We sell pet products online under our own brand. Customers away at work want to see, hear and play with their cats, and fixed cameras lose sight of the animal. We need a home pet camera that drives about the floor and is steered from a phone.

1. Volume is 60,000 a year at a middle price. Cost matters, but returns cost us more.
2. No more than 110 mm wide, 110 mm long and 115 mm high without its toy. No more than 400 g.
3. It drives on hard floors and thin rugs, crosses 2 mm edges, reaches at least 0.3 m/s and turns on the spot.
4. Cats will knock it over. From 90 degrees in any direction it must come upright unaided.
5. 1080p picture, at least 100 degrees wide, by day and in the dark. Speech both ways, a lamp, and a state display visible across a room.
6. 4 hours of use per charge. Recharging takes at most 8 hours from a USB-C source of 5 V and 1.5 A; the plug's body is 12.4 x 6.5 mm. The owner can change a microSD card (15 x 11 x 1 mm).
7. A play dot on the floor within 0.5 m ahead, Class 1 to IEC 60825-1. A toy of up to 5 g on top, changed without tools.
8. Hair and dust must not stop it. It stops itself when jammed or when commands cease.
9. It survives a 0.5 m fall onto a hard floor, and parcel handling. It arrives assembled, and our repair desk can open it with a screwdriver.
10. It should look friendly and cat-like.

The maker is a consumer electronics firm with assembly lines and a tool room. Its regional suppliers cover plastics, rubber, sheet metal, castings, machining, springs, plating, printing, circuit boards and packaging.

---

**What the brief comes down to**

I plan for 325 g, which is 3.2 N on the floor. The hard cases are being knocked over, turning on the spot, and fitting four hours of battery into a small body that must be heavy at the bottom.

**Coming upright**

1. *The body is a ball of 95 mm.* A box could carry a righting arm, but that adds a motor and a joint for a cat to break. A ball needs only a low centre of mass. I aim for 8 mm below its centre, which at 90 degrees gives 3.2 N x 8 mm = 0.026 N m.
2. *Little stands out of the ball on the way to 90 degrees.* In a roll to the side, the tracks' outer lower edges pass 47.3 mm from its centre, just inside its 47.5 mm radius. At the ends of their straight runs they lie 50.3 mm from it, so a slantwise roll meets a corner. The ears first touch the floor at about 110 degrees sideways and a little over 100 backwards.
3. *The ballast is six steel plates*, 2 mm thick, between the tracks from 6.4 to 18.4 mm above the floor. Each has about 729 mm² of area: 729 x 2 x 0.00785 = 11.4 g, or 69 g in all.

**Driving and aiming**

4. *Two rubber tracks carry it and aim the camera.* Two wheels alone would let the body swing. The motors' joint lasting torque of 0.025 N m nearly equals the ball's greatest righting torque, so the picture would nod badly. Tracks with axles 34.6 mm apart hold it level, and turning the whole robot saves a camera pivot. They run 42.4 mm apart, more than their length on the floor, which eases the turn.
5. *Each track has its own N20 gearmotor*, 6 V and 50:1. Two motor bodies end to end need 48 mm, and there are 34.4 mm between the tracks. So one lies ahead of the battery and one behind, and both sides use the same pieces turned half round.
6. *Three gears join motor and axle*: 18, 22 and 21 teeth, module 0.5. The axle is 12 mm above the floor and the belly's inside 5.8 mm, so the axle gear can have no more than 6.2 mm of radius; it has 5.75. A middle gear bridges the 20.75 mm to the motor.

| Each track's axle | Value |
|---|---|
| Needed to turn on the spot | about 0.011 N m, estimated, to be tested |
| Lasting | 0.012 x 21/18 x 0.9 = 0.0126 N m |
| At the 0.39 A current limit | 0.029 x 21/18 x 0.9 = 0.030 N m |
| Track slips on the floor | about 0.015 N m |
| Speed | 34.6 rad/s x 11 mm = 0.38 m/s |

7. *The steel axles run right across in sintered bronze bushes.* Each drives one sprocket, and its far end carries the other track's idler. At peak torque the 2.97 mm journal sees 16 x 30 / (3.14 x 2.97³) = 6 MPa. That is torsion alone; bending in a fall has still to be worked out.
8. *The tracks are 8 mm wide*, with 28 inner lugs in 14 sprocket pockets. They are fitted with 2% stretch, so there is no tensioner; whether the rubber stays tight as it relaxes is to be tested. The wheel flanges are 0.6 mm smaller in radius than the tread, so rubber meets the floor.

**Four hours of power**

9. *Two 18650 cells in parallel* hold 5.2 Ah x 3.7 V = 19.2 Wh. At 3.5 W that is 5.5 hours; one cell would give 2.7. The 69 x 38 x 20 mm pack lies across the chassis just above the wheel wells, so its middle is 3 mm below the ball's centre.
10. *USB-C socket, card socket and power switch share a board at the back.* A tethered silicone flap covers the 30 x 12 mm opening. The card is thrown out past the skin, where a finger can take it.

**The face**

11. *A black polycarbonate visor carries the camera side.* It is tipped up 8 degrees, because the lens is only 47 mm above the floor. The lens sees 118 degrees. A ring stands 0.4 mm beyond the glass.
12. *The lamps sit 38 degrees to each side.* Each has two white and two infrared LEDs. Their reflectors are also polycarbonate, so they weld to the visor.
13. *The play dot is a 0.2 mW red laser* behind the smoked panel, 46 mm high and aimed 12 degrees down: 46 / tan 12° puts the dot about 0.22 m ahead. The Class 1 limit is 0.39 mW, and a module of just that power would leave nothing for tolerance or a fault. This one is specified to give at most 0.3 mW, at the top of its tolerance and with any one fault in its driver, which leaves 0.39 - 0.3 = 0.09 mW. The price is a fainter dot, which must be tried on pale floors by day.
14. *Fourteen colour LEDs behind an opal guide* show its state. The speaker sits under the left ear, and the microphone in a silicone boot behind a pinhole.

**Keeping hair out and current in check**

15. The wheel wells are roofed, and the belly cover closes the gear room from below. The lower shell's coaming laps the wells' roofs. There are no rubbing seals to load the small motors.
16. A controller reads both motor currents. It stops the drive at a stall, on the charging cable and when commands cease.
17. No cable crosses a moving joint. Sockets on one board that differ in pin-out differ in size, so within a board a lead can't go where it does harm.

**Making it at 60,000 a year**

- Shells, belly cover, chassis, battery clamp, camera bracket and lens ring: moulded ABS. The shells have 2 mm walls and part on a level seam at the ball's middle, so each half draws straight, but for the windows in the two brow loops, which need a slide from the front.
- Visor, panel, windows, reflectors and guide: moulded polycarbonate.
- Wheels, pinion and axle gear: moulded acetal. The middle gear is PA6, so no two acetal gears mesh.
- Tracks: chloroprene rubber. Flap, key and microphone boot: silicone. All are pressed.
- Knob: moulded TPU. Toy stalk: moulded PP.
- Ballast and motor clamps: blanked sheet steel. Axles: turned, then milled. Gear pins: headed wire.
- Pads, gasket and light seal: die-cut.
- Main, drive, port and two lamp boards: FR4, etched and reflowed.
- Bought: motors, bushes, cells, camera, laser, speaker, microphone, antenna, LED strip, feather tuft, connectors, clips and screws.

**Putting it together**

1. Fit gears, bushes, axles, wheels and tracks to the chassis, then ballast and belly cover. Lay in and clamp the motors.
2. Screw the chassis into the lower shell. Add flap, port board, key and battery.
3. Build the face on the visor. The camera ribbon's folds let it be plugged in before the main board goes home.
4. Seat and screw the face, fit the drive board and its leads, then plug in the battery.
5. Lay the upper shell beside the robot and plug in the speaker. Close it until two loops under the brow snap, then drive four screws from below. The loops hold the front, where the visor leaves no room for screws.
6. Snap in the toy.

For service, the four screws and the loops free the upper shell. The battery is then under one clamp, which also carries the drive board.

**Check against the brief**

| Need | Verdict |
|---|---|
| Volume, price | moulds suit 60,000; not costed |
| Size | met: 95 wide, about 96 long, 101 mm high, against 110, 110 and 115 |
| Mass | met by estimate: 325 g of 400 |
| Speed | met by calculation on hard floors: 0.38 m/s against 0.3, with up to 0.004 N m a track; thin rugs to be tested |
| Steered from a phone | antenna provided; radio link and app to be tested |
| Turning on the spot | to be tested; lasting torque is only about 15% above the estimate |
| 2 mm edges | belly clears 3 mm; climbing to be tested |
| Upright from 90 degrees | to be tested, on its face and slantwise above all |
| Picture angle | the lens has 118 degrees; the picture's width is to be tested |
| 1080p, darkness, speech, lamp, display | provided; quality to be tested |
| 4 hours | met by calculation for new cells: 5.5 hours at an estimated 3.5 W. 4 hours allow 4.8 W; the draw must be measured, and ageing allowed for |
| Charging in 8 hours | 5.2 Ah / 0.9 A = 5.8 hours with the camera on, plus the slower end of the charge; to be tested on the first boards |
| Card, plug | plug met: 12.4 x 6.5 mm in a 30 x 12 mm opening; the card comes about 1.4 mm out of the skin, its grip is to be tested |
| Play dot | distance met: 0.22 m of 0.5; Class 1 by the laser's specification, at most 0.3 mW against 0.39 mW; the class and the dot's brightness are to be tested |
| 5 g toy, no tools | snaps in; holding force to be tested |
| Hair, jams, lost commands | provided for; to be tested |
| Fall, parcel | to be tested |
| Opens with a screwdriver | four screws; the force that frees the two loops is to be tested |
| Cat-like | ears and face provided; buyer to judge |

Weak spots that stay open:

- Face down, it rests on the lens ring, 6.0 mm in radius where it touches. The centre of mass lies about 8 mm to the side, but little more than 6 mm with a 5 g toy. That is too close: the ring must touch on a smaller circle, or the ballast grow.
- Past about 110 degrees sideways, or a little over 100 backwards, it may stay on its ears. If the buyer wants it to rise from there too, the ears must be reshaped.
- It has no edge sensors, so the driver must mind stairs. The buyer has yet to say whether sensors must be added.
- Without encoders, play patterns are timed and will drift.
- The main board's processor area must be laid out again for the chip that is bought.

design.py (build123d, millimetres) builds the pieces and their assembly, and ends with product, the parts list, where each made piece names the folder of its shop programs. Its other words: bodies: what moves as one, the first standing still; joins: how the copies of a body hold; joints: a tree, each at 0 in the pose drawn; couples: gears, screws, belts and cables; rolls: how it runs on the floor; cables: drawn only; order: each copy with the way it comes from, and how far; show: about six seconds of the product at work; along: threaded on before the wire is fixed; yearly: how many are made in a year; spec: the ratings, loads, sizes and flows of such a product; drives: what moves each axis; tools: tool points with their payload. Part 1 of 3:

FILE: design.py
"""Pet camera robot: a self-righting ball on two rubber tracks. It faces -y; its left side is +x."""

from functools import cache
from math import acos, cos, degrees, pi, radians, sin, tan

from build123d import *


# ---- ball and shells
BALL_R, WALL = 47.5, 2
SEAM_Z = 40  # the ball's centre and the level seam
DRAFT, PIN_DRAFT, SHUT_DRAFT = 0.75, 0.55, 3
ROOT_R, BOSS_BLEND = WALL / 4, 1.5  # radii at the roots of ribs and bosses, and where a boss joins the coaming
LIP_IN, LIP_R, LIP_H, SEAM_BREAK = 45.2, 46.3, 1.5, 0.25  # lip of the lower shell
SKIRT_Z = 4.5
HATCH_X, HATCH_Y, HATCH_R, HATCH_LAND = 27.2, 32.9, 4.5, 1.1  # opening for tracks and belly
COAMING = 2.2  # wall round that opening, which closes the wheel wells
SHELL_SCREW_R, SHELL_SCREW_ANGLES = 42.3, (14, 41, 139, 166)
EAR = [(11.2, -7), (11.4, 12), (10.8, 29), (16.5, 37.2), (28.5, 30.5), (35.8, 16), (38.8, 1), (35.5, -11.5), (25, -18), (15, -15)]  # from above
EAR_BLEND, EAR_EDGE = 6, 0.5
EAR_DOME_R, EAR_DOME_AT = 120, Vector(-36, 20, -19.5)  # the face of the left ear is part of this sphere
GRILLE_AT, GRILLE_ROWS, GRILLE_PITCH, GRILLE_HOLE = Vector(28.2, -3.5, 79.1), (3, 5, 7, 7, 7, 5, 3), 3, 1.2  # the holes run straight up, along the draw
GRILLE_BLIND = 0.9  # the right ear has no speaker: its holes are so deep
HOOK_X, HOOK_Y, HOOK_Z, HOOK_W, HOOK_T, HOOK_GRIP = 9, -30.5, 63.2, 6, 1.2, 0.6  # loops under the brow, which snap on the camera bracket
WAVE_TILT, WAVE_RADII, WAVE_SPAN, WAVE_W, WAVE_DEPTH = 52, (2.2, 4, 5.8, 7.7), 76, 0.5, 0.4  # sign on the forehead
KNOB_Y, KNOB_LEAN, KNOB_L, KNOB_D, KNOB_STEM, KNOB_FOOT = 21.5, 20, 15.5, 9, 4.5, 9.5
KNOB_PLUG, KNOB_SOCKET_Z = 4.2, 76.5  # the knob is screwed from inside
PORT_W, PORT_H, PORT_Z, PORT_R = 30, 12, 41.5, 3  # opening at the back; a fingertip reaches the card
BEZEL_X, BEZEL_Y, BEZEL_T, FLAP_PLAY, FLAP_GRIP = 18.3, 43.5, 1.3, 0.15, 0.15  # wall behind the flap, which seals on a rib
TETHER_X, TETHER_Z, TETHER_W, TETHER_T, TETHER_POST_Y, TETHER_POST_D, TETHER_TRAVEL = 6, 38, 6.4, 1.2, 39.6, 2, 9
KEY_W, KEY_H, KEY_R, KEY_X, KEY_Z, KEY_PROUD, KEY_TRAVEL = 6, 5, 1, -21.5, 41.2, 0.4, 1.3  # power key

# ---- face: about the ball's centre, tipped up
FACE_TILT = 8
VISOR_WALL, VISOR_GAP = 2.5, 0.1
VISOR_TIP_Y, LIP_END = -5.5, -2.6
BROW_SLOPE, BROW_R, CHIN_SLOPE, CHIN_R = 30, 15.3, 16, 12.2  # the visor's wedge, from the side
FLANGE_R, FLANGE_W = 46.1, 1.8  # lies in a rebate of the shells
TAB_X, TAB_Y, TAB_HALF, TAB_T = 37.7, -11.5, 2.3, 1.6  # the visor is screwed to the chassis here, on both sides
SNOUT = [(47.4, 42, 20.4), (46.4, 42.5, 21.2), (44.5, 43.6, 23.5), (42.5, 45.4, 27), (39.8, 49.5, 32)]  # ahead, wide, high
SNOUT_EDGE = 0.5
PANEL_W, PANEL_H, PANEL_BACK, PANEL_FRONT, PANEL_CROWN = 40, 18.5, 46.1, 48.3, 230
SNOUT_FLOOR, SEAL_T, SEAL_SQUEEZED = 44.6, 3, 2.1
RING_D, RING_BORE, RING_FLANGE_D = 12.4, 9.4, 15
PANEL_GATE_X = -9
PINHOLE_D, PINHOLE_Z = 1.4, -12.7
MIC_SEAT, BOOT_D, BOOT_L, BOOT_FLOOR = 42, 6, 3, 0.8
LAMP_ANGLE, LAMP_W, LAMP_H, LAMP_PITCH, LAMP_CONE = 38, 8.4, 16.8, 9.2, 6.4
LAMP_RINGS, LAMP_DOT, LAMP_DOT_AT = 6, 0.8, (-3.3, 2.2)
WINDOW_T, INFRARED_X, INFRARED_BORE = 1.1, 2.1, 2.8
PIPE_D, PIPE_GAP = 2.3, 1.2  # a light pipe in each bore, its tip so far above the board
LAMP_SEAT, LAMP_PEG_D, LAMP_PEG_Z, LAMP_BOARD = 42.3, 1.6, 10, (10, 25, 0.8)
GUIDE_LOW, GUIDE_TOP, GUIDE_END = -7.2, -3.9, -19  # light guide, in the plane of the chin
GUIDE_IN, GUIDE_FLANGE = 42.6, 1.7
STRIP_W, STRIP_T, STRIP_SPAN, STRIP_LEDS, LED_W, LED_H = 5, 0.3, 120, 14, 2, 0.85
BRACKET_FRONT, BRACKET_T, BRACKET_R, BRACKET_X, BRACKET_LOW = 37, 1.6, 24, 19.5, -9
BRACKET_SCREWS = [(-10, 13), (10, 13), (-15, 0)]
SENSOR_AT, SENSOR_BOARD, HOLDER_W, CAMERA_SCREW_X, LENS_D, LENS_FRONT = 33, (24, 14, 1), 12, 9.5, 9, 47.6
LASER_D, LASER_L, LASER_X, LASER_FRONT, LASER_DIP = 6, 10, 14.5, 43.2, 20
MAIN_AT, MAIN_R, MAIN_X, MAIN_LOW, MAIN_SCREWS = 26, 32, 27, -4, [(-16, 10), (16, 10), (0, 20)]
MAIN_STEP, MAIN_STEP_X = 1, 19.5  # the board's lower corners are set back over the motor clamp's screws

# ---- running gear: the left track is driven by the rear axle, the right one by the front axle
TRACK_R, TRACK_T, TRACK_W, TRACK_X = 12, 2, 8, 17.2
TREAD_RIBS, TREAD_DEPTH, TREAD_GROOVE = 96, 0.45, 0.6
POCKETS, LUG_H, LUG_W, LUG_ROOT, LUG_TIP = 14, 1, 3.4, 2.2, 1.2
DRUM_R = TRACK_R - TRACK_T
CORD_R = TRACK_R - TRACK_T / 2
AXLE_Y, AXLE_Z = pi * CORD_R / 2, TRACK_R  # each straight run holds as many lugs as half a sprocket
TRACK_STRETCH = 0.02  # about 1 N in each run; the track is drawn as moulded
TRACK_RUN = 2 * AXLE_Y * (1 - 2 * TRACK_STRETCH)
RIM_R, RIM_IN, RIM_T, SPOKES, SPOKE_T, SPOKE_ANGLE, HUB_D, HUB_L = 11.4, 7.8, 1, 5, 1.2, 18, 6, 6
LUG_GROOVE_R = 0.3
AXLE_D, AXLE_MID_D, AXLE_END, END_PLAY, END_FLAT, MID_FLAT = 3, 4, 25, 0.3, 2.5, 3.6
JOURNAL_D = AXLE_D - 0.03
CLIP_GROOVE, CLIP_T, CLIP_X = 2.3, 0.6, TRACK_X + HUB_L + 0.2  # DIN 6799 2.3
BUSH_D, BUSH_L, BUSH_FLANGE, BUSH_FLANGE_T, BUSH_X = 6, 4, 9, 1.5, 15.3
BUSH_END = BUSH_X + BUSH_FLANGE_T - BUSH_L
AXLE_SHOULDER = BUSH_END - END_PLAY / 2
MODULE, PINION_TEETH, MIDDLE_TEETH, GEAR_TEETH, BACKLASH = 0.5, 18, 22, 21, 0.12
GEAR_X, GEAR_W, TRAIN_ANGLE, PINION_HUB_D = 9.1, 3.5, 63, 4.8
PIN_D, PIN_L, PIN_HEAD_D, PIN_HEAD_H, PIN_CHAMFER, PIN_KNURL = 2, 9.5, 3.2, 0.7, 0.3, 2.2  # knurled under its head, where it sits in the outer wall
PRESS, BUSH_PRESS, LEAD_IN = 0.08, 0.06, 0.3  # acetal on steel, bronze in ABS
MIDDLE_AT = Vector(0, AXLE_Y, AXLE_Z) + Vector(0, 1, 0).rotate(Axis.X, TRAIN_ANGLE) * (MODULE * (GEAR_TEETH + MIDDLE_TEETH) / 2)
MOTOR_AT = MIDDLE_AT + Vector(0, 1, 0).rotate(Axis.X, TRAIN_ANGLE) * (MODULE * (MIDDLE_TEETH + PINION_TEETH) / 2)
MOTOR_X, MOTOR_W, MOTOR_H, GEARBOX_L, CAN_L, TAG_L, TAG_Y, SHAFT_L, SHAFT_ROUND = 7.3, 12, 10, 9, 15, 3, 4, 10, 1  # N20
MOTOR_LOW, MOTOR_TOP, MOTOR_TAIL, POCKET_W = MOTOR_AT.Z - MOTOR_H / 2, MOTOR_AT.Z + MOTOR_H / 2, MOTOR_X - GEARBOX_L - CAN_L, MOTOR_W + 0.4

# ---- chassis, belly, battery
THIN = 1.4  # walls of the inner mouldings
CORNER_R = THIN / 2  # where two of them meet
TUB_TOP, RAIL_Y, RAIL_W = MOTOR_LOW - CORNER_R, 2.6, 1  # each motor lies on two rails, clear of its pocket's round corners
TUB_CEILING = TUB_TOP - THIN
TUB_X, TUB_Y, TUB_LOW = 15.4, 32.3, 5.8
BELLY_FLAT, BELLY_R, BELLY_T = 19, 17, 1.5
BELLY_RIBS, RIB_PITCH, RIB_W, RIB_Z, RIB_BALL = 8, 4.2, 1.6, 3, 46.3
BELLY_SCREW_Y, BELLY_SCREW_Z = 24, 12
WELL_R, FENDER_GAP, FENDER_LOW = TRACK_R + 1.6, 0.4, 17
FENDER_X, FENDER_Y = HATCH_X + FENDER_GAP, HATCH_Y + FENDER_GAP
DECK_LOW, DECK_Z = AXLE_Z + WELL_R, AXLE_Z + WELL_R + THIN
CHASSIS_SCREW_X, CHASSIS_SCREW_Y = 31.2, 19
MOTOR_PAD, MOTOR_PAD_SQUEEZED = (14, 6.5, 1.5), 1.25  # holds the motor down with about 20 N; the pinion lifts it with 5.5
MOTOR_SCREW_X, MOTOR_CLAMP_Z, MOTOR_CLAMP_T = 22.5, MOTOR_TOP + MOTOR_PAD_SQUEEZED, 1
MOTOR_CLAMP = [(x * sx, y * sy) for sx, sy in ((1, 1), (-1, 1), (-1, -1), (1, -1)) for x, y in [(MOTOR_SCREW_X + 3, 2.8), (17.5, 2.8), (12, 5)][::sx * sy]]
BALLAST_T, BALLAST_CORNER, BALLAST_PLATES, BALLAST_Z, BALLAST_SCREW_X = 2, 1.5, 6, 6.4, 7  # 0.6 above the belly cover, for the sheet's tolerance
BALLAST_X, BALLAST_Y, BALLAST_STOP = 13.6, 14.7, 14.9  # ribs of the chassis and the belly cover stop it fore and aft
BALLAST = [(x * s, y * s) for s in (1, -1) for x, y in ((BALLAST_X, 10.4), (8, 10.4), (8, BALLAST_Y), (-11.2, BALLAST_Y), (-BALLAST_X, 9.6))]  # 0.9 clear of the gears' teeth
BALLAST_TOP = BALLAST_Z + BALLAST_PLATES * BALLAST_T
PACK = (69, 38, 20)  # two 18650 cells side by side
PAD, PAD_CORNER, PAD_SQUEEZED = (50, 18, 1.5), 2, 1.05
END_WALL_X, END_WALL_Y, END_WALL_T, STRAP_RIB_H = PACK[0] / 2 + 0.5, 15, 1.2, 3.2
STRAP_Z, STRAP_W, STRAP_SCREW_X, STRAP_FOOT_Z = DECK_Z + PACK[2] + PAD_SQUEEZED, 8, 39.2, 35
DRIVE_BOARD, DRIVE_AT, DRIVE_HOLES = (56, 32), Vector(0, 5, 54), (49, 25)
PORT_BOARD_Z, PORT_SCREWS = 39.5, [(-15.5, 38), (18.5, 37)]
PORT_BOARD = [(-17.5, 19.9), (18, 19.9), (18, 31), (22, 33), (22, 38.6), (13.7, 42.4), (13.7, 43.7), (-2.2, 43.7), (-2.2, 42.6), (-14, 42.6),
              (-18.5, 40.6), (-18.5, 37.6), (-25, 37.6), (-25, 32), (-17.5, 31)]
USB_AT, CARD_AT, SWITCH_AT, SWITCH_REACH = (-7.5, 40.1), (5.8, 34.8), (KEY_X, 35.5), 2.1  # the switch's plunger ends at the board's edge
USB_W, USB_H = 9, 3.3  # USB-C receptacle
CARD_SOCKET_W, CARD_SOCKET_H, CARD_W, CARD_REACH = 13.9, 1.9, 11, 9.7  # push-push socket; it throws the microSD card out by 4, past the skin
BOARD_T = 1
SPEAKER_OPEN, GASKET_D, GASKET_T = 16.8, 23, 1
ANTENNA, ANTENNA_TILT = (25, 6, 0.3), 25.5  # inside the visor, above the snout

# ---- thread-forming screws of 2
SCREW_D, SCREW_L, CASE_SCREW_L, LONG_SCREW_L, HEAD_D, HEAD_H = 2, 6, 8, 18, 3.8, 1.65
PILOT, PC_PILOT, CLEAR, BOSS_D, CBORE = 1.6, 1.7, 2.4, 4.2, 4.4

# ---- sockets on the boards: (ways, x, y, angle); Molex PicoBlade 1.25, the battery's is JST XH 2.5
PITCH, SOCKET_H, BATTERY_PITCH, BATTERY_SOCKET_H, PLUG_PROUD = 1.25, 4.7, 2.5, 7, 1
WAYS = (2, 3, 4, 5, 6, 7)  # on each board, sockets of one size have one pin-out; the speaker's and the laser's spare ways are empty
MAIN_SOCKETS = {"link": (6, -11.5, 16.6, 0), "card": (7, 11.5, 16.6, 0), "left lamp": (3, -23, 7, 90), "right lamp": (3, 23, 7, 270),
                "laser": (5, -12.7, 23.4, 0), "microphone": (2, 10.8, 23.4, 0), "speaker": (4, 0, 28, 0)}
DRIVE_SOCKETS = {"link": (6, 13, 12.6, 0), "right motor": (2, 23.5, 0, 90), "left motor": (2, -15.5, 12.6, 0), "inlet": (5, -3.5, 12.6, 0), "strip": (3, -14, -12.6, 180)}
PORT_SOCKETS = {"inlet": (5, -9, 22.7, 180), "card": (7, 7, 22.4, 180)}
BATTERY_SOCKET = (3, -22, 2, 180)
LAMP_PAD_X, LAMP_PAD_PITCH, RIBBON_Y, RADIO_Y, RADIO_T = 0.5, 2, 0.6, 4.5, 1.05
RIBBON_FOLDS = [(32.8, 9), (34.2, 12), (34.2, 15.5), (33.1, 16.6), (32, 15.5), (32, 13), (32, 11), (31, 10), (30, 11), (30, 13), (30, 15.5), (29, 16.5), (28, 15.5), (28, 13), (27.8, 9)]  # ahead, up
AERIAL_SOCKET = (6.8, RADIO_Y + 4.1)

# ---- microphone and loudspeaker, as sold
ELECTRET_MIC_D = 4  # diameter of the can
ELECTRET_MIC_H = 1.5  # height of the can, without terminals and cloth (0.2)
ELECTRET_MIC_FELT = 2.6  # diameter of the dust cloth
ELECTRET_MIC_PORT = 0.5  # sound hole under the cloth
ELECTRET_MIC_PITCH = 1.7  # between the terminals
ELECTRET_MIC_PAD = 0.9  # solder pad
ELECTRET_MIC_PAD_T = 0.2  # how far the solder stands out behind
ELECTRET_MIC_PIN_D = 0.4  # pin diameter (a capsule without pins: within the solder)
ELECTRET_MIC_PIN_L = 0.2  # how far the pins stand out behind (without pins: the solder's height)
LOUDSPEAKER_D = 20  # outside diameter
LOUDSPEAKER_H = 4  # depth over all
LOUDSPEAKER_RIM = 1.6  # width of the gasket on the rim
LOUDSPEAKER_RIM_H = 0.5  # gasket thickness
LOUDSPEAKER_TRAY = 2  # basket depth, rim to floor
LOUDSPEAKER_FLOOR = 14.6  # diameter of the basket's floor
LOUDSPEAKER_CUP = 10  # magnet cup diameter
LOUDSPEAKER_VENT = 1.6  # vents in the floor

# ---- teaser: snapped into the top of the knob
TEASER_TURN = 27
STALK_BARB, STALK_NECK, STALK_NECK_L, STALK_PLUG_L, STALK_GRIP = 3, 2.3, 1, 3, 0.15
COLLAR_D, COLLAR_L, STALK_D, HOOP_D, HOOP_T, HOOP_Z = 4, 2.6, 2.1, 13.4, 1.9, 30.5
LINK_D, LINK_WIRE, BELL_D, CAP_D, CAP_DIP, EYE_R, EYE_WIRE = 5.9, 0.6, 3.5, 3.2, 28, 0.8, 0.7

CENTRE = Vector(0, 0, SEAM_Z)
ON_Z0 = Align.CENTER, Align.CENTER, Align.MIN
UNDER_Z0 = Align.CENTER, Align.CENTER, Align.MAX
SHELL_SCREWS = [Vector(SHELL_SCREW_R, 0, 0).rotate(Axis.Z, a) for a in SHELL_SCREW_ANGLES]
KNOB_ROOT = Vector(0, KNOB_Y, SEAM_Z + (BALL_R**2 - KNOB_Y**2) ** 0.5)
KNOB_BALL = KNOB_ROOT + Vector(0, 0, KNOB_L).rotate(Axis.X, -KNOB_LEAN)
KNOB_TOP = KNOB_BALL.Z + (KNOB_D**2 - COLLAR_D**2) ** 0.5 / 2
FACE = Pos(CENTRE) * Rot(-FACE_TILT, 0, 0)
FORWARD = FACE * Rot(90, 0, 0)  # z points forward, y up
CHIN = Rot(CHIN_SLOPE + FACE_TILT, 0, 0)  # the light guide's plane, on the face
LAMPS = [Rot(0, 0, side * LAMP_ANGLE) * Rot(90, 0, 0) for side in (1, -1)]  # z points out of each lamp
LASER = Plane((LASER_X, -LASER_FRONT, 0), x_dir=(1, 0, 0), z_dir=Vector(0, -1, 0).rotate(Axis.X, LASER_DIP))


# ---------------------------------------------------------------- forms that several pieces share
def ball(r, at=(0, 0, 0), pole=(0, 0, 1), seam=(0, 1, 0)):
    return Plane(at, x_dir=seam, z_dir=pole) * Solid.make_sphere(r)


def upper_ball(r):
    return ball(r, CENTRE, (0, -7, 1), (0, -1, -7))


def lower_ball(r):
    return ball(r, CENTRE, (0, -7, -1), (0, -1, 7))


def lamp_ball(r):
    return ball(r, pole=(0, 1, 0), seam=(0, 0, -1))


def block(x0, x1, y0, y1, z0, z1):
    return Solid.make_box(x1 - x0, y1 - y0, z1 - z0, Plane((x0, y0, z0)))


def post(d, tip, root, draft=DRAFT):
    """A boss or a cored hole, d across at its tip, growing toward its root."""
    way = Vector(root) - Vector(tip)
    plane = Plane(tip, z_dir=way)
    return Solid.make_cone(d / 2, d / 2 + way.length * tan(radians(draft)), way.length, plane) if draft else Solid.make_cylinder(d / 2, way.length, plane)


def cored(d, mouth, end):
    """A hole that a core pin forms, d across at its mouth."""
    return post(d, mouth, end, -PIN_DRAFT)


def rib(x0, x1, y0, y1, tip, root, draft=DRAFT):
    """A wall or pocket along z with that outline at its tip, growing toward its root."""
    h, way = abs(root - tip), 1 if root > tip else -1
    g = h * tan(radians(draft))
    plane = Plane((x0, y1 if way > 0 else y0, tip), x_dir=(1, 0, 0), z_dir=(0, -way, 0))
    return Solid.make_wedge(x1 - x0, h, y1 - y0, -g, -g, x1 - x0 + g, y1 - y0 + g, plane)


def inside_corners(solid):
    """The edges where two faces meet in a sharp inside corner."""
    def is_hollow(edge):
        a, *b = (face.normal_at(edge @ 0.5) for face in faces[edge])
        return bool(b) and a.get_angle(b[0]) > 10 and solid.is_inside(edge @ 0.5 + (a - b[0]).normalized() * 0.05)

    faces = {}
    for face in solid.faces():
        for edge in face.edges():
            faces.setdefault(edge, []).append(face)
    return solid.edges().filter_by(is_hollow)


def ahead(y):
    """A sketch plane on the face, y ahead of the ball's centre; it looks forward."""
    return Plane.XZ.offset(y)


def on_ear(near, inset):
    """The plane that touches an ear's face near that point, inset below its skin; z points out."""
    dome = Vector(EAR_DOME_AT.X if near.X > 0 else -EAR_DOME_AT.X, EAR_DOME_AT.Y, EAR_DOME_AT.Z)
    out = (near - dome).normalized()
    back = Vector(1, 0, 0).cross(out).normalized() * -1
    return Plane(dome + out * (EAR_DOME_R - inset), x_dir=back.cross(out), z_dir=out)


def ear_outline(z, grow):
    points = [Vector(x, y, z) for x, y in EAR]
    outward = [(a - b).normalized().cross(Vector(0, 0, 1)) for a, b in zip(points[-1:] + points, points[1:] + points[:1])]
    return Wire([Edge.make_spline([p + n * grow for p, n in zip(points, outward)], periodic=True)])


@cache
def crown(inset):
    """The ball with both ears, inset below the skin."""
    ear = Solid.make_loft([ear_outline(SEAM_Z + 12, 1.5 - inset), ear_outline(SEAM_Z + 62, -0.3 - inset)], ruled=True)
    skin = upper_ball(BALL_R - inset).fuse(ear, ear.mirror(Plane.YZ))
    roots = [e for e in skin.edges() if abs((e @ 0.4 - CENTRE).length - BALL_R + inset) < 0.01 and abs((e @ 0.4).X) > 5]
    skin = skin.fillet(EAR_BLEND + inset, roots)
    for side in (1, -1):
        skin &= ball(EAR_DOME_R - inset, (side * EAR_DOME_AT.X, EAR_DOME_AT.Y, EAR_DOME_AT.Z), (0, 1, 0), (0, 0, -1))
    rims = [e for f in skin.faces().filter_by(GeomType.SPHERE).sort_by(SortBy.AREA)[:2] for e in f.edges()]
    if inset == WALL:  # inside the ears
        return skin.fillet(WALL / 2, rims)
    return skin.fillet(EAR_EDGE - inset, rims) if inset < EAR_EDGE else skin


def wedge(grow, reach=70):
    """The visor's opening, right across, about the ball's centre."""
    with BuildPart() as part:
        with BuildSketch(Plane.YZ):
            with BuildLine():
                brow = CenterArc((VISOR_TIP_Y - BROW_R, 0), BROW_R + grow, 0, 90 - BROW_SLOPE)
                chin = CenterArc((VISOR_TIP_Y - CHIN_R, 0), CHIN_R + grow, CHIN_SLOPE - 90, 90 - CHIN_SLOPE)
                Polyline(brow @ 1, brow @ 1 + brow % 1 * reach, chin @ 0 - chin % 0 * reach, chin @ 0)
            make_face()
        extrude(amount=reach, both=True)
    return part.part


def guide_band(grow, low):
    """The light guide's outline from the side, right across, with its round end."""
    with BuildPart() as part:
        with BuildSketch(Plane.YZ) as side:
            with Locations((GUIDE_END + grow, GUIDE_TOP + grow)):
                Rectangle(50, GUIDE_TOP + grow - low, align=Align.MAX)
            fillet(side.vertices().sort_by(Axis((0, 0, 0), (1, 1, 0)))[-1], 2.8 + grow)
        extrude(amount=60, both=True)
    return part.part


def hatch(low, high, wall=0):
    """The opening in the belly, wider upward; with a wall, the outside of its coaming, which is wider downward."""
    with BuildPart() as part:
        for z in (low, high):
            grow = wall + (high - z) * tan(radians(DRAFT)) if wall else (z - SKIRT_Z) * tan(radians(SHUT_DRAFT))
            with BuildSketch(Plane.XY.offset(z)):
                RectangleRounded(2 * (HATCH_X + grow), 2 * (HATCH_Y + grow), HATCH_R + grow)
        loft(ruled=True)
    return part.part


def back_opening(x, z, w, h, r, front=36, back=70):
    with BuildPart() as part:
        with BuildSketch(Plane.XZ.offset(-front)) as outline:  # widest at the seam
            side = [(w / 2 - abs(v - SEAM_Z) * tan(radians(SHUT_DRAFT + 0.5)), v) for v in (z - h / 2, SEAM_Z, z + h / 2)]
            Polygon(*[(x + u, v) for u, v in side], *[(x - u, v) for u, v in reversed(side)], align=None)
            fillet(outline.vertices().group_by(Axis.Y)[0] + outline.vertices().group_by(Axis.Y)[-1], r)
        extrude(amount=front - back)
    return part.part


def back_openings():
    return [back_opening(0, PORT_Z, PORT_W, PORT_H, PORT_R, 41.5), back_opening(KEY_X, KEY_Z, KEY_W, KEY_H, KEY_R, 37)]


def bezel(tip, root):
    """One shell's half of the wall behind the port flap; the port board passes between the two."""
    return rib(-BEZEL_X, BEZEL_X, BEZEL_Y - BEZEL_T, BEZEL_Y, tip, root, 0.6) & ball(BALL_R - WALL / 2, CENTRE, seam=(0, -1, 0))


def hook_windows():
    """The windows in the brow's loops, out to the front."""
    return [block(x - HOOK_W / 4 - 0.1, x + HOOK_W / 4 + 0.1, -60, HOOK_Y + 1.5, HOOK_Z, HOOK_Z + 3) for x in (HOOK_X, -HOOK_X)]


def lamp_hole():
    """The left lamp's hole in the visor, z outward. Under the skin its outer side flares, so that the core draws straight back."""
    with BuildPart() as part:
        for z in (BALL_R - 4.5, BALL_R + 0.05):
            flare = (BALL_R - 0.2 - z) * tan(radians(LAMP_ANGLE + 2))
            with BuildSketch(Plane.XY.offset(z)):
                with Locations((flare / 2, 0)):
                    RectangleRounded(LAMP_W + flare, LAMP_H + 0.05 * (BALL_R - z), LAMP_W / 2 - 0.15)
        loft(ruled=True)
    return part.part


def belly_line(lift, half_width, top=60):
    """All above the belly cover's inside, lifted by so much: flat between the axles, curving up at both ends."""
    with BuildPart() as part:
        with BuildSketch(Plane.YZ) as side:
            with Locations((0, TUB_LOW + lift)):
                Rectangle(2 * (BELLY_FLAT + BELLY_R - lift), top, align=(Align.CENTER, Align.MIN))
            fillet(side.vertices().group_by(Axis.Y)[0], BELLY_R - lift)
        extrude(amount=half_width, both=True)
    return part.part


def round_track(r, x0, x1):
    with BuildPart() as part:
        with BuildSketch(Plane.YZ.offset(x0)):
            with Locations((0, AXLE_Z)):
                SlotCenterToCenter(2 * AXLE_Y, 2 * r)
        extrude(amount=x1 - x0)
    return part.part


def d_bore(d, over_flat):
    with BuildSketch() as bore:
        Circle(d / 2)
        with Locations((0, over_flat - d / 2)):
            Rectangle(d, d, align=(Align.CENTER, Align.MIN), mode=Mode.SUBTRACT)
    return bore.sketch


def lead_in(d, over_flat=None):
    """The cone at a bore's mouth. In a bore with a flat it spares the face that stops on the shaft's shoulder."""
    cone = Solid.make_cone(d / 2 + LEAD_IN, d / 2 - 0.5, LEAD_IN + 0.5)
    return cone & block(-d, d, -d, over_flat - d / 2 + 0.1, -1, 2) if over_flat else cone


def teeth(count, phase=0):
    """Involute teeth of 20 degrees; one points along the gear train, or lies that share of a pitch beside it."""
    pitch_r = MODULE * count / 2
    base_r, tip_r, root_r = pitch_r * cos(radians(20)), pitch_r + MODULE, pitch_r - 1.25 * MODULE
    roll = lambda r: tan(acos(min(base_r / r, 1))) - acos(min(base_r / r, 1))
    half = lambda r: degrees((pi * MODULE - BACKLASH) / (4 * pitch_r) + roll(pitch_r) - roll(r))
    radii = [root_r, (max(base_r, root_r) + pitch_r) / 2, pitch_r, pitch_r + MODULE / 2, tip_r]
    with BuildSketch() as wheel:
        with BuildLine():
            for k in range(count):
                at = lambda r, side, k=k: Vector(r, 0).rotate(Axis.Z, TRAIN_ANGLE + 360 * (k + phase) / count + side * half(r))
                Spline([at(r, -1) for r in radii])
                Line(at(tip_r, -1), at(tip_r, 1))
                Spline([at(r, 1) for r in reversed(radii)])
                Line(at(root_r, 1), at(root_r, -1, k + 1))
        make_face()
    return wheel.sketch


def lug(grow=0.0):
    """A lug of the track, standing inward from the origin along -x."""
    with BuildSketch() as outline:
        Polygon((0.5, -LUG_ROOT / 2 - grow - 0.25), (0.5, LUG_ROOT / 2 + grow + 0.25), (-LUG_H - grow, LUG_TIP / 2 + grow / 2), (-LUG_H - grow, -LUG_TIP / 2 - grow / 2), align=None)
    return outline.sketch


def along_track(count, r):
    """Even places round the track at radius r; x points out."""
    places, bow = [], pi * CORD_R
    for k in range(count):
        halves, run = divmod(2 * k / count * (bow + TRACK_RUN) + bow / 2, bow + TRACK_RUN)
        places.append(Rot(0, 0, 180 * halves) * Pos(TRACK_RUN / 2 - max(run - bow, 0), 0) * Rot(0, 0, min(run / bow, 1) * 180 - 90) * Pos(r, 0))
    return places


# ---------------------------------------------------------------- shells
def wave_sign():
    """The grooves on the forehead, drawn straight up."""
    plane = Plane(CENTRE + Vector(0, -BALL_R, 0).rotate(Axis.X, -WAVE_TILT), x_dir=(1, 0, 0), z_dir=Vector(0, -1, 0).rotate(Axis.X, -WAVE_TILT))
    with BuildSketch() as sign:
        Circle(WAVE_RADII[0] + WAVE_W / 2)
        Circle(WAVE_RADII[0] - WAVE_W / 2, mode=Mode.SUBTRACT)
        for r in WAVE_RADII[1:]:
            for middle in (0, 180):
                SlotArc(Edge.make_circle(r, start_angle=middle - WAVE_SPAN / 2, end_angle=middle + WAVE_SPAN / 2), WAVE_W)
    return [Solid.extrude(Pos(0, 0, 1) * (plane * face), (0, 0, -3.5)).cut(upper_ball(BALL_R - WAVE_DEPTH)) for face in sign.faces()]


def grille(side):
    plane, middle = on_ear(Vector(side * GRILLE_AT.X, GRILLE_AT.Y, GRILLE_AT.Z), 0), (len(GRILLE_ROWS) - 1) / 2
    return [plane.from_local_coords(((i - middle) * GRILLE_PITCH, (j - (n - 1) / 2) * GRILLE_PITCH, 0)) for i, n in enumerate(GRILLE_ROWS) for j in range(n)]


@cache
def make_upper_shell():
    with BuildPart() as shell:
        add(crown(0))
        add(crown(WALL), mode=Mode.SUBTRACT)
        add(block(-60, 60, -60, 60, -20, SEAM_Z), mode=Mode.SUBTRACT)
        add([post(BOSS_D, at + CENTRE, at + (0, 0, 90), 0.6) & crown(WALL / 2) for at in SHELL_SCREWS])  # bosses, which their root radius webs to the wall
        add(post(KNOB_PLUG + 2.6, (0, KNOB_Y, KNOB_SOCKET_Z - THIN), (0, KNOB_Y, 88)) & upper_ball(BALL_R - WALL / 2))  # the knob's socket
        board_top = PORT_BOARD_Z + BOARD_T
        add(port_wall := bezel(board_top + 0.5, SEAM_Z + 20))  # it leaves the card no way but its socket
        fillet(inside_corners(shell.part), ROOT_R)
        add([cored(PILOT, at + CENTRE, at + CENTRE + (0, 0, 15)) for at in SHELL_SCREWS], mode=Mode.SUBTRACT)
        add([post(KNOB_PLUG + 0.1, (0, KNOB_Y, KNOB_SOCKET_Z), (0, KNOB_Y, 88), PIN_DRAFT), post(CLEAR, (0, KNOB_Y, 70), (0, KNOB_Y, 80), 0)], mode=Mode.SUBTRACT)
        with BuildSketch(Plane.XZ):  # rebate for the lip, and the seam's broken edge
            with Locations((0, SEAM_Z)):
                Polygon((LIP_IN - 0.2, -1), (LIP_R + 0.1, -1), (LIP_R + 0.05, LIP_H + 0.2), (LIP_IN - 0.2, LIP_H + 0.2), align=None)
                Polygon((BALL_R - SEAM_BREAK - 1, -1), (BALL_R + 1, -1), (BALL_R + 1, SEAM_BREAK + 1), align=None)
        add(revolve(axis=Axis.Z, mode=Mode.PRIVATE).cut(block(-BEZEL_X, BEZEL_X, 0, 60, 0, 100) & upper_ball(BALL_R - WALL / 4)), mode=Mode.SUBTRACT)
        add(Pos(CENTRE) * wedge(0), mode=Mode.SUBTRACT)
        add(Pos(CENTRE) * wedge(FLANGE_W + 0.3) & upper_ball(FLANGE_R + 0.1), mode=Mode.SUBTRACT)
        add([opening.cut(port_wall) for opening in back_openings()], mode=Mode.SUBTRACT)
        for (x, _), w, h in ((USB_AT, USB_W, USB_H), (CARD_AT, CARD_SOCKET_W, CARD_SOCKET_H)):
            add(rib(x - w / 2 - 0.2, x + w / 2 + 0.2, BEZEL_Y - 3, BEZEL_Y + 0.3, board_top + h + 0.2, board_top), mode=Mode.SUBTRACT)
        with BuildSketch(Plane.YZ.offset(CARD_AT[0])):  # lead-in for the card
            with Locations((BEZEL_Y, board_top + CARD_SOCKET_H + 0.2)):
                Polygon((-0.6, -0.1), (0.2, -0.1), (0.2, 0.9), align=None)
        extrude(amount=CARD_SOCKET_W / 2, both=True, mode=Mode.SUBTRACT)
        for x in (HOOK_X, -HOOK_X):
            add(rib(x - HOOK_W / 2, x + HOOK_W / 2, HOOK_Y - HOOK_T / 2, HOOK_Y + HOOK_T / 2, HOOK_Z - 1.8, SEAM_Z + 36, 0.6) & upper_ball(BALL_R - WALL / 2))
            fillet(shell.edges(Select.NEW), ROOT_R)
        add(hook_windows(), mode=Mode.SUBTRACT)
        add([post(GRILLE_HOLE, p - Vector(0, 0, 4.5), p + (0, 0, 1.5), 0) for p in grille(1)], mode=Mode.SUBTRACT)
        add([post(GRILLE_HOLE, p - Vector(0, 0, GRILLE_BLIND), p + (0, 0, 1.5), 0) for p in grille(-1)], mode=Mode.SUBTRACT)
        add(wave_sign(), mode=Mode.SUBTRACT)
    return shell.part


def screw_tube(at):
    return post(CBORE + 2.4, at + CENTRE, at)


def coaming():
    """The wall round the hatch, which laps the roofs of the wells. It carries the chassis's bosses, and its sides end in the rear screws' tubes."""
    with BuildPart() as wall:
        add(hatch(0, DECK_LOW, COAMING))
        with GridLocations(2 * CHASSIS_SCREW_X, 2 * CHASSIS_SCREW_Y, 2, 2):
            add(post(BOSS_D, (0, 0, DECK_LOW), (0, 0, 0)))
        fillet(inside_corners(wall.part), BOSS_BLEND)
        add(round_track(WELL_R + 0.4, -60, 60) + block(-60, 60, -60, 60, 0, FENDER_LOW + THIN), mode=Mode.INTERSECT)
        for at in SHELL_SCREWS[1:3]:
            add(block(at.X - 7, at.X + 7, at.Y, 60, -1, 60), mode=Mode.SUBTRACT)
            add(screw_tube(at))
        fillet(inside_corners(wall.part).filter_by(lambda e: abs(e.center().X) > HATCH_X + COAMING and e.length > 10), WALL / 2)
    return wall.part & lower_ball(BALL_R - WALL / 2)


def tether_post():
    """The post for the flap's tether, stayed on the wall behind the flap; the port board keeps the eye on it."""
    with BuildPart() as stay:
        add(rib(TETHER_X - 2, TETHER_X + 2, BEZEL_Y - BEZEL_T, BEZEL_Y - 0.6, PORT_BOARD_Z - 0.2, 10, 0.6))
        add(rib(TETHER_X - 0.5, TETHER_X + 0.5, TETHER_POST_Y, BEZEL_Y - 1, PORT_BOARD_Z - 0.2, 10))
        add(block(-60, 60, -60, 60, TETHER_Z - 0.1, 60), mode=Mode.SUBTRACT)
        add(post(TETHER_POST_D, (TETHER_X, TETHER_POST_Y, PORT_BOARD_Z - 0.1), (TETHER_X, TETHER_POST_Y, 10), 0.6))
        fillet(inside_corners(stay.part).filter_by(lambda e: e.length > 10), ROOT_R)
    return stay.part & lower_ball(BALL_R - WALL / 2)


@cache
def make_lower_shell():
    with BuildPart() as shell:
        add(lower_ball(BALL_R))
        add(lower_ball(BALL_R - WALL), mode=Mode.SUBTRACT)
        add(block(-60, 60, -60, 60, SEAM_Z, 100), mode=Mode.SUBTRACT)
        posts = [screw_tube(at) for at in SHELL_SCREWS[::3]] + [post(BOSS_D, (x, y, PORT_BOARD_Z), (x, y, 0)) for x, y in PORT_SCREWS]
        add([form & lower_ball(BALL_R - WALL / 2) for form in posts])
        add(port_wall := bezel(PORT_BOARD_Z - 0.2, SEAM_Z - 20))
        fillet(inside_corners(shell.part), ROOT_R)
        add(coaming())
        add(hatch(0, SEAM_Z - 10), mode=Mode.SUBTRACT)
        chamfer(shell.edges(Select.LAST).filter_by(lambda e: (e @ 0.5 - CENTRE).length > BALL_R - 0.01), HATCH_LAND)
        add(block(-60, 60, -60, 60, -20, SKIRT_Z), mode=Mode.SUBTRACT)
        roots = inside_corners(shell.part).filter_by(lambda e: abs((e @ 0.5 - CENTRE).length - BALL_R + WALL) < 0.01 and e.length > 1)
        fillet(roots.filter_by(lambda e: -HATCH_Y < e.center().Y < HATCH_Y or e.center().Y < -HATCH_Y - COAMING), ROOT_R)  # the coaming's sides and front; at the back the posts stand in its root
        with BuildSketch(Plane.XZ):  # lip
            with Locations((0, SEAM_Z)):
                Polygon((LIP_IN - 0.1, -7), (LIP_R, -7), (LIP_R, 0), (LIP_R - 0.05, LIP_H), (LIP_IN, LIP_H), align=None)
        lip = revolve(axis=Axis.Z, mode=Mode.PRIVATE)
        add(lip.cut(block(-60, 60, -60, LIP_END, 0, 100), block(KEY_X - KEY_W / 2 + 0.3, BEZEL_X + 0.3, 0, 60, 0, 100)))
        add([post(CBORE, at + (0, 0, SEAM_Z - THIN), at, 0.6) for at in SHELL_SCREWS], mode=Mode.SUBTRACT)
        add([post(CLEAR, at + CENTRE, at, 0) for at in SHELL_SCREWS], mode=Mode.SUBTRACT)
        add([cored(PILOT, (x, y, PORT_BOARD_Z), (x, y, PORT_BOARD_Z - 16)) for x, y in PORT_SCREWS], mode=Mode.SUBTRACT)
        with Locations((0, 0, DECK_LOW)), GridLocations(2 * CHASSIS_SCREW_X, 2 * CHASSIS_SCREW_Y, 2, 2):
            add(cored(PILOT, (0, 0, 0), (0, 0, -11)), mode=Mode.SUBTRACT)
        add(Pos(CENTRE) * wedge(0), mode=Mode.SUBTRACT)
        rebate = Pos(CENTRE) * wedge(FLANGE_W + 0.3) & lower_ball(FLANGE_R + 0.1)
        add(rebate.cut(lower_ball(BALL_R - 1.5 * WALL)), mode=Mode.SUBTRACT)  # in the wall only: the coaming and its bosses stand level under the chassis
        add(block(LIP_IN - 1, FLANGE_R, VISOR_TIP_Y, LIP_END, SEAM_Z - 4.5, SEAM_Z), mode=Mode.SUBTRACT)  # room for the visor's gate mark
        add([opening.cut(port_wall) for opening in back_openings()], mode=Mode.SUBTRACT)
        add(rib(TETHER_X - TETHER_W / 2 - 0.3, TETHER_X + TETHER_W / 2 + 0.3, BEZEL_Y - 3, BEZEL_Y + 0.3, TETHER_Z - 0.1, SEAM_Z), mode=Mode.SUBTRACT)
        add(tether_post())
    return shell.part


def make_knob():
    with BuildPart() as knob:
        stem, foot = KNOB_STEM / 2, KNOB_FOOT / 2
        with BuildSketch(Plane(KNOB_ROOT, x_dir=(1, 0, 0), z_dir=Vector(0, -1, 0).rotate(Axis.X, -KNOB_LEAN))):
            with BuildLine():
                Polyline((foot, 0.7), (foot, -2), (0, -2), (0, KNOB_L), (stem, KNOB_L), (stem, 5.5))
                TangentArc((stem, 5.5), (foot, 0.7), tangent=(0, -1))
            make_face()
        revolve(axis=Axis(KNOB_ROOT, KNOB_BALL - KNOB_ROOT))
        add(upper_ball(BALL_R), mode=Mode.SUBTRACT)
        add(ball(KNOB_D / 2, KNOB_BALL))
        add(post(KNOB_PLUG, (0, KNOB_Y, KNOB_SOCKET_Z), KNOB_ROOT + (0, 0, 1.5), 0))  # plug
        add(cored(PILOT, (0, KNOB_Y, KNOB_SOCKET_Z), (0, KNOB_Y, KNOB_SOCKET_Z + CASE_SCREW_L)), mode=Mode.SUBTRACT)
        with Locations((0, KNOB_BALL.Y, KNOB_TOP)):
            Cylinder(KNOB_D, 2, align=ON_Z0, mode=Mode.SUBTRACT)
        with BuildSketch(Plane.XZ.offset(-KNOB_BALL.Y)):  # the teaser's socket: its lip closes behind the barb
            neck, barb, floor = (STALK_NECK - STALK_GRIP) / 2, (STALK_BARB - STALK_GRIP) / 2, -STALK_PLUG_L - 0.5
            with Locations((0, KNOB_TOP)):
                Polygon((0, 0), (neck + 0.2, 0), (neck, -0.2), (neck, -STALK_NECK_L), (barb, -STALK_NECK_L - 0.2), (barb, floor), (0, floor), align=None)
        revolve(axis=Axis((0, KNOB_BALL.Y, 0), (0, 0, 1)), mode=Mode.SUBTRACT)
    return knob.part


def flap_pocket():
    """Room in the flap's back for the port board's edge and the card."""
    (x, y), top = CARD_AT, PORT_BOARD_Z + BOARD_T + CARD_SOCKET_H + 0.3
    edge = block(x - CARD_SOCKET_W / 2 - 1.4, x + CARD_SOCKET_W / 2 + 1.3, 30, BEZEL_Y + 0.7, PORT_BOARD_Z - 0.2, top)
    return edge + block(x - CARD_W / 2 - 0.4, x + CARD_W / 2 + 0.8, 30, y + CARD_REACH + 0.2, PORT_BOARD_Z + BOARD_T, top)


def make_port_flap():
    skin = lambda depth: ball(BALL_R - depth, CENTRE, seam=(0, -1, 0))
    outline = lambda grow: back_opening(0, PORT_Z, PORT_W + 2 * grow, PORT_H + 2 * grow, PORT_R + grow)
    low, top, eye = PORT_Z - PORT_H / 2, PORT_Z + PORT_H / 2, TETHER_POST_D + 0.4
    with BuildPart() as flap:
        add(outline(-FLAP_PLAY) & skin(0))
        add((outline(FLAP_GRIP) & skin(0.6)).cut(skin(1.2)))  # sealing rib
        add(block(-4, 4, 36, 50, low - 0.6, low + 1) & skin(WALL + 0.05))  # bead that pops in behind the wall
        add(block(-20, 20, 30, BEZEL_Y + 0.05, 30, 50), mode=Mode.SUBTRACT)
        add(flap_pocket(), mode=Mode.SUBTRACT)
        with BuildSketch(Plane.XY.offset(TETHER_Z)):  # tether, with a long eye round its post
            with Locations((TETHER_X, TETHER_POST_Y - TETHER_TRAVEL / 2)):
                SlotCenterToCenter(TETHER_TRAVEL, TETHER_W, rotation=90)
                Rectangle(TETHER_W, BEZEL_Y + 0.5 - TETHER_POST_Y + TETHER_TRAVEL / 2, align=(Align.CENTER, Align.MIN))
                SlotCenterToCenter(TETHER_TRAVEL, eye, rotation=90, mode=Mode.SUBTRACT)
        extrude(amount=TETHER_T)
        with BuildSketch(Plane.YZ):  # a fingernail goes in here, and hooks behind the lip
            with Locations((BALL_R - 2.7, top)):
                Polygon((0, 1), (0, -3.2), (1, -3.2), (1.1, -1.7), (4, -1.7), (4, 1), align=None)
        extrude(amount=4.5, both=True, mode=Mode.SUBTRACT)
    return flap.part


def make_power_key():
    with BuildPart() as key:
        back = SWITCH_AT[1] + SWITCH_REACH + 0.2
        add(back_opening(KEY_X, KEY_Z, KEY_W - 0.4, KEY_H - 0.4, KEY_R, back) & ball(BALL_R + KEY_PROUD, CENTRE, seam=(0, -1, 0)))
        add(block(KEY_X - 2, KEY_X + 2, back, 45, KEY_Z - KEY_H / 2 - 1.2, KEY_Z + KEY_H / 2 + 1.2) & ball(BALL_R - WALL - 0.05, CENTRE, seam=(0, -1, 0)))  # lugs behind the wall
        with Locations((KEY_X, back - 0.2, PORT_BOARD_Z + BOARD_T / 2)):  # groove for the board's edge, which stops the key past the switch's click
            Box(KEY_W, 2 * KEY_TRAVEL, BOARD_T + 0.4, mode=Mode.SUBTRACT)
    return key.part


# ---------------------------------------------------------------- face
def face_wedge(grow):
    return Rot(FACE_TILT, 0, 0) * wedge(grow)


def at_tab(z0, z1, grow=0.0):
    """The room over or under the visor's left tab, on the face; it stands upright in the robot."""
    half = TAB_HALF + grow
    return FACE.inverse() * block(TAB_X - half, TAB_X + half, TAB_Y - half, TAB_Y + half, STRAP_FOOT_Z + z0, STRAP_FOOT_Z + z1)


def tab_seat():
    return (FACE.inverse() * Pos(TAB_X, TAB_Y, STRAP_FOOT_Z + TAB_T)).position


def visor_tab():
    """A shelf along the core's draw, whose end lies level on a post of the chassis."""
    seat = tab_seat()
    rise = TAB_HALF * sin(radians(FACE_TILT))
    with BuildPart() as part:
        add(Rot(-90, 0, 0) * rib(TAB_X - TAB_HALF, BALL_R, -seat.Z - rise, TAB_T - seat.Z + rise, seat.Y + TAB_HALF - 0.2, -30, 0.5) & ball(BALL_R - VISOR_WALL / 2))
        add(at_tab(0, TAB_T))
        add([at_tab(-3, 0, 0.5), at_tab(TAB_T, TAB_T + 3, 0.2)], mode=Mode.SUBTRACT)
        add(post(CLEAR + 0.3, seat + (0, 0.1, 2), seat + (0, 0.1, -4), 0), mode=Mode.SUBTRACT)
    return part.part


@cache
def make_visor():
    with BuildPart() as visor:
        add(ball(BALL_R) & face_wedge(-VISOR_GAP))
        add(ball(FLANGE_R) & face_wedge(FLANGE_W))
        for y, w, h in SNOUT:
            with BuildSketch(ahead(y)):
                SlotOverall(w, h)
        loft()
        fillet(visor.faces().filter_by(Plane.XZ).sort_by(Axis.Y)[0].outer_wire().edges(), SNOUT_EDGE)
        add(ball(BALL_R - VISOR_WALL) & block(-50, 50, -SNOUT_FLOOR, 50, -50, 50), mode=Mode.SUBTRACT)
        with BuildSketch(ahead(35)):  # hollow of the snout
            SlotOverall(PANEL_W - 0.6, PANEL_H - 0.6)
        extrude(amount=SNOUT_FLOOR - 35, taper=1.5, mode=Mode.SUBTRACT)
        with BuildSketch(ahead(PANEL_BACK)):
            SlotOverall(PANEL_W + 0.2, PANEL_H + 0.2)
        extrude(amount=4, mode=Mode.SUBTRACT)
        with BuildSketch(ahead(PANEL_BACK)):  # ways for lens and laser, room for the gate marks of ring and panel
            Circle(RING_FLANGE_D / 2 + 0.5)
            with Locations((PANEL_GATE_X, 0)):
                Circle(1.8)
            with Locations((LASER_X, -1)):
                Circle(2)
        extrude(amount=-2, mode=Mode.SUBTRACT)
        for x, z in BRACKET_SCREWS:
            add(post(BOSS_D, (x, -BRACKET_FRONT, z), (x, -SNOUT_FLOOR - 0.5, z)) & ball(BALL_R + (0.2 if z == 0 else -1.2)))
            add(cored(PC_PILOT, (x, -BRACKET_FRONT, z), (x, -BRACKET_FRONT - 5.2, z)), mode=Mode.SUBTRACT)
        add(post(BOOT_D + 2.2, (0, BOOT_L - MIC_SEAT, PINHOLE_Z - 0.4), (0, -46, PINHOLE_Z - 0.4)) & ball(BALL_R - 1.2))  # the microphone's cup
        add(post(BOOT_D - 0.3, (0, -MIC_SEAT, PINHOLE_Z - 0.4), (0, -35, PINHOLE_Z - 0.4), 0), mode=Mode.SUBTRACT)
        add(post(PINHOLE_D, (0, -50, PINHOLE_Z), (0, -35, PINHOLE_Z), 0), mode=Mode.SUBTRACT)
        add([LAMPS[0] * lamp_hole(), (LAMPS[0] * lamp_hole()).mirror(Plane.YZ)], mode=Mode.SUBTRACT)
        add(CHIN * guide_band(0.1, -20), mode=Mode.SUBTRACT)
        add([visor_tab(), visor_tab().mirror(Plane.YZ)])
    return visor.part


def make_camera_panel():
    with BuildPart() as panel:
        with BuildSketch():
            SlotOverall(PANEL_W, PANEL_H)
            Circle(RING_D / 2 + 0.05, mode=Mode.SUBTRACT)
        extrude(amount=3)
        add(ball(PANEL_CROWN, (0, 0, PANEL_FRONT - PANEL_BACK - PANEL_CROWN), (0, 1, 0), (0, 0, -1)), mode=Mode.INTERSECT)
    return panel.part


def make_lens_ring():
    high, bore = PANEL_FRONT - PANEL_BACK + 0.1, RING_BORE / 2
    with BuildPart() as ring:
        with BuildSketch(Plane.XZ):
            Polygon((bore, -1), (RING_FLANGE_D / 2, -1), (RING_FLANGE_D / 2, 0), (RING_D / 2, 0), (RING_D / 2, high - 0.2), (RING_D / 2 - 0.2, high), (bore + 0.9, high), (bore, high - 0.7), align=None)
        revolve(axis=Axis.Z)
    return ring.part

def make_light_seal():  # foam, drawn as cut
    with BuildPart() as seal:
        with BuildSketch():
            Circle(RING_FLANGE_D / 2 - 0.1)
            Circle(LENS_D / 2 - 0.15, mode=Mode.SUBTRACT)
        extrude(amount=SEAL_T)
    return seal.part


def make_lamp_window():
    with BuildPart() as window:
        with BuildSketch(Plane.XY.offset(BALL_R - 3)):
            SlotOverall(LAMP_H - 0.15, LAMP_W - 0.15, rotation=90)
        extrude(amount=4)
        add(lamp_ball(BALL_R), mode=Mode.INTERSECT)
        add(lamp_ball(BALL_R - WINDOW_T), mode=Mode.SUBTRACT)
        for x in (INFRARED_X, -INFRARED_X):  # light pipes: the infrared leaves the skin as widely as it leaves its LED
            add(post(PIPE_D, (x, 0, LAMP_SEAT + PIPE_GAP), (x, 0, BALL_R - WINDOW_T / 2)))
    return window.part


def make_reflector(staked=True):
    wide, high, board_t = LAMP_BOARD
    with BuildPart() as reflector:
        with BuildSketch(Plane.XY.offset(LAMP_SEAT)):  # flange
            SlotOverall(high - 1, wide + 1, rotation=90)
        extrude(amount=4, taper=1)
        add(lamp_ball(BALL_R - VISOR_WALL), mode=Mode.INTERSECT)
        with BuildSketch(Plane.XY.offset(LAMP_SEAT)):
            SlotOverall(LAMP_H - 0.3, LAMP_W - 0.1, rotation=90)
        add(extrude(amount=5, taper=1, mode=Mode.PRIVATE) & lamp_ball(BALL_R - WINDOW_T))
        with BuildSketch(Plane.XZ):  # cup, stepped in rings
            throat, rim = Vector(1.5, LAMP_SEAT + 1), Vector(LAMP_CONE / 2, BALL_R - 1.9)
            step = (rim - throat) / LAMP_RINGS
            rings = [throat + step * k + corner for k in range(LAMP_RINGS) for corner in (Vector(0, 0), Vector(0.6 * step.X, 0))]
            Polygon((0, LAMP_SEAT - 1), (throat.X, LAMP_SEAT - 1), *rings, rim, (rim.X + 0.1, BALL_R), (0, BALL_R), align=None)
        cone = revolve(axis=Axis.Z, mode=Mode.PRIVATE)
        with GridLocations(0, LAMP_PITCH, 1, 2):
            add(cone, mode=Mode.SUBTRACT)
        add([post(INFRARED_BORE, (x, 0, LAMP_SEAT), (x, 0, BALL_R), PIN_DRAFT) for x in (INFRARED_X, -INFRARED_X)], mode=Mode.SUBTRACT)  # for the infrared LEDs and their light pipes
        with Locations((LAMP_DOT_AT[0], 0, BALL_R)), GridLocations(0, 2 * LAMP_DOT_AT[1], 1, 2):  # two dimples on the camera's side
            Hole(LAMP_DOT / 2, WINDOW_T + 0.7)
        with Locations((0, 0, LAMP_SEAT)), GridLocations(0, 2 * LAMP_PEG_Z, 1, 2):  # pegs, staked over the board
            head_d, head_h = 2.8, 0.6
            Cylinder(LAMP_PEG_D / 2, board_t + head_h * (1 if staked else (head_d / LAMP_PEG_D) ** 2), align=UNDER_Z0)
            if staked:
                with Locations((0, 0, -board_t)):
                    Cylinder(head_d / 2, head_h, align=UNDER_Z0)
    return reflector.part


def strip_leds():
    """The colour LEDs' places on the guide's inner face; x points out."""
    pitch = STRIP_SPAN / STRIP_LEDS
    return Locations(*[Rot(0, 0, (k + 0.5) * pitch - 90 - STRIP_SPAN / 2) * Pos(GUIDE_IN, 0, (GUIDE_LOW + GUIDE_TOP) / 2) for k in range(STRIP_LEDS)])


def make_light_guide():
    low, top = GUIDE_LOW - GUIDE_FLANGE, GUIDE_TOP + GUIDE_FLANGE
    with BuildPart() as guide:
        with BuildSketch(Plane.YZ):  # nose
            with BuildLine():
                Polyline((47, GUIDE_LOW), (44, GUIDE_LOW), (44, GUIDE_TOP), (47.4, GUIDE_TOP))
                TangentArc((47.4, GUIDE_TOP), (47, GUIDE_LOW), tangent=(0, -1))
            make_face()
        revolve(axis=Axis.Z)
        add(guide_band(0, GUIDE_LOW - 1) + block(-60, 60, -60, GUIDE_END - 4, GUIDE_TOP - 1, 0), mode=Mode.INTERSECT)
        with BuildSketch(Plane.YZ):  # flanges behind visor and shell
            Polygon((GUIDE_IN, low), (45.2, low), (45.5, GUIDE_LOW), (44.7, GUIDE_LOW), (44.65, top), (GUIDE_IN + 0.1, top), align=None)
        revolve(axis=Axis.Z)
        add(block(-60, 60, GUIDE_END, 60, -20, 0), mode=Mode.SUBTRACT)
        with strip_leds():  # each LED shines into a notch
            add(rib(-1, LED_H + 0.15, -LED_W / 2 - 0.4, LED_W / 2 + 0.4, -LED_W / 2 - 0.3, STRIP_W), mode=Mode.SUBTRACT)
    return guide.part


def make_mic_boot():
    with BuildPart() as boot:
        Cylinder(BOOT_D / 2, BOOT_L, align=UNDER_Z0)
        with Locations((0, 0, -BOOT_FLOOR)):
            Cylinder(ELECTRET_MIC_D / 2 - 0.1, BOOT_L, align=UNDER_Z0, mode=Mode.SUBTRACT)
        Hole(ELECTRET_MIC_FELT / 2 + 0.3)
    return boot.part


def make_camera_bracket():  # z points forward, 0 at the ball's centre
    back = BRACKET_FRONT - BRACKET_T
    laser = Rot(-90, 0, 0) * LASER.location
    with BuildPart() as bracket:
        with BuildSketch(Plane.XY.offset(back)) as plate:
            Circle(BRACKET_R)
            with Locations((0, BRACKET_LOW)):
                Rectangle(2 * BRACKET_X, 50, align=(Align.CENTER, Align.MIN), mode=Mode.INTERSECT)
            fillet(plate.vertices(), 2)
            RectangleRounded(HOLDER_W + 0.4, HOLDER_W + 0.4, 0.5, mode=Mode.SUBTRACT)
            with Locations(*BRACKET_SCREWS):
                Circle(CLEAR / 2, mode=Mode.SUBTRACT)
            with Locations((LASER_X + 2, 4)):
                Rectangle(LASER_D + 4.4, 6, mode=Mode.SUBTRACT)
            with PolarLocations(BRACKET_R, 1, start_angle=140):  # notch for the antenna's lead
                Circle(2, mode=Mode.SUBTRACT)
        extrude(amount=BRACKET_T)
        add(rib(LASER_X - 2.6, LASER_X + 2.6, -3.4, 2, BRACKET_FRONT + 4.5, back))  # the laser's cradle
        add(laser * post(LASER_D + 0.1, (0, 0, 3), (0, 0, -LASER_L - 3), 0), mode=Mode.SUBTRACT)
        add(laser * block(-2.9, 2.9, -0.5, 3.05, -LASER_L - 3, 3), mode=Mode.SUBTRACT)
        for x in (CAMERA_SCREW_X, -CAMERA_SCREW_X):
            add([post(BOSS_D, (x, 0, SENSOR_AT), (x, 0, back)), post(BOSS_D - 0.4, (x, 0, BRACKET_FRONT + 1.5), (x, 0, BRACKET_FRONT))])
            add(cored(PILOT, (x, 0, SENSOR_AT), (x, 0, BRACKET_FRONT + 2)), mode=Mode.SUBTRACT)
        for x, y in MAIN_SCREWS:
            add(post(BOSS_D, (x, y, MAIN_AT), (x, y, back)))
            add(cored(PILOT, (x, y, MAIN_AT), (x, y, back)), mode=Mode.SUBTRACT)
        catch = (FORWARD.inverse() * Pos(0, HOOK_Y - HOOK_T / 2, HOOK_Z)).position
        for x in (HOOK_X, -HOOK_X):  # barbs for the loops under the brow
            with BuildSketch(Plane.YZ.offset(x)):
                with Locations((catch.Y, catch.Z)):
                    root = back + 0.5 - catch.Z
                    Polygon((-0.05, root), (0, 0), (0.55, -HOOK_GRIP), (0.9, -HOOK_GRIP), (2.3, 0.2), (3.3, root), align=None)
            extrude(amount=HOOK_W / 4 - 0.2, both=True)
    return bracket.part


def make_speaker_gasket():  # foam, adhesive on both faces
    with BuildPart() as gasket:
        with BuildSketch():
            Circle(GASKET_D / 2)
            Circle(SPEAKER_OPEN / 2, mode=Mode.SUBTRACT)
        extrude(amount=GASKET_T)
    return gasket.part


# ---------------------------------------------------------------- chassis
def motor_box():
    """The rear motor's pocket, open at its tail, and the gear room beside it; the front has the same, turned half round."""
    y0, y1, top = MOTOR_AT.Y - POCKET_W / 2, MOTOR_AT.Y + POCKET_W / 2, MOTOR_CLAMP_Z - 0.2
    with BuildPart() as box:
        add(rib(1 - TUB_X, TUB_X - 1, y0 - 1.1, y1 + 1.1, top, TUB_CEILING))
        add([rib(x0, x1, y0, y1, top, TUB_TOP, -DRAFT) for x0, x1 in ((-TUB_X, MOTOR_X + 0.15), (GEAR_X - 0.4, BUSH_END + 0.2))], mode=Mode.SUBTRACT)
        fillet(inside_corners(box.part).filter_by(lambda e: e.center().Z < MOTOR_LOW or e.center().X > MOTOR_X + 1), CORNER_R)  # all but the two corners that the gearbox fills
    return box.part
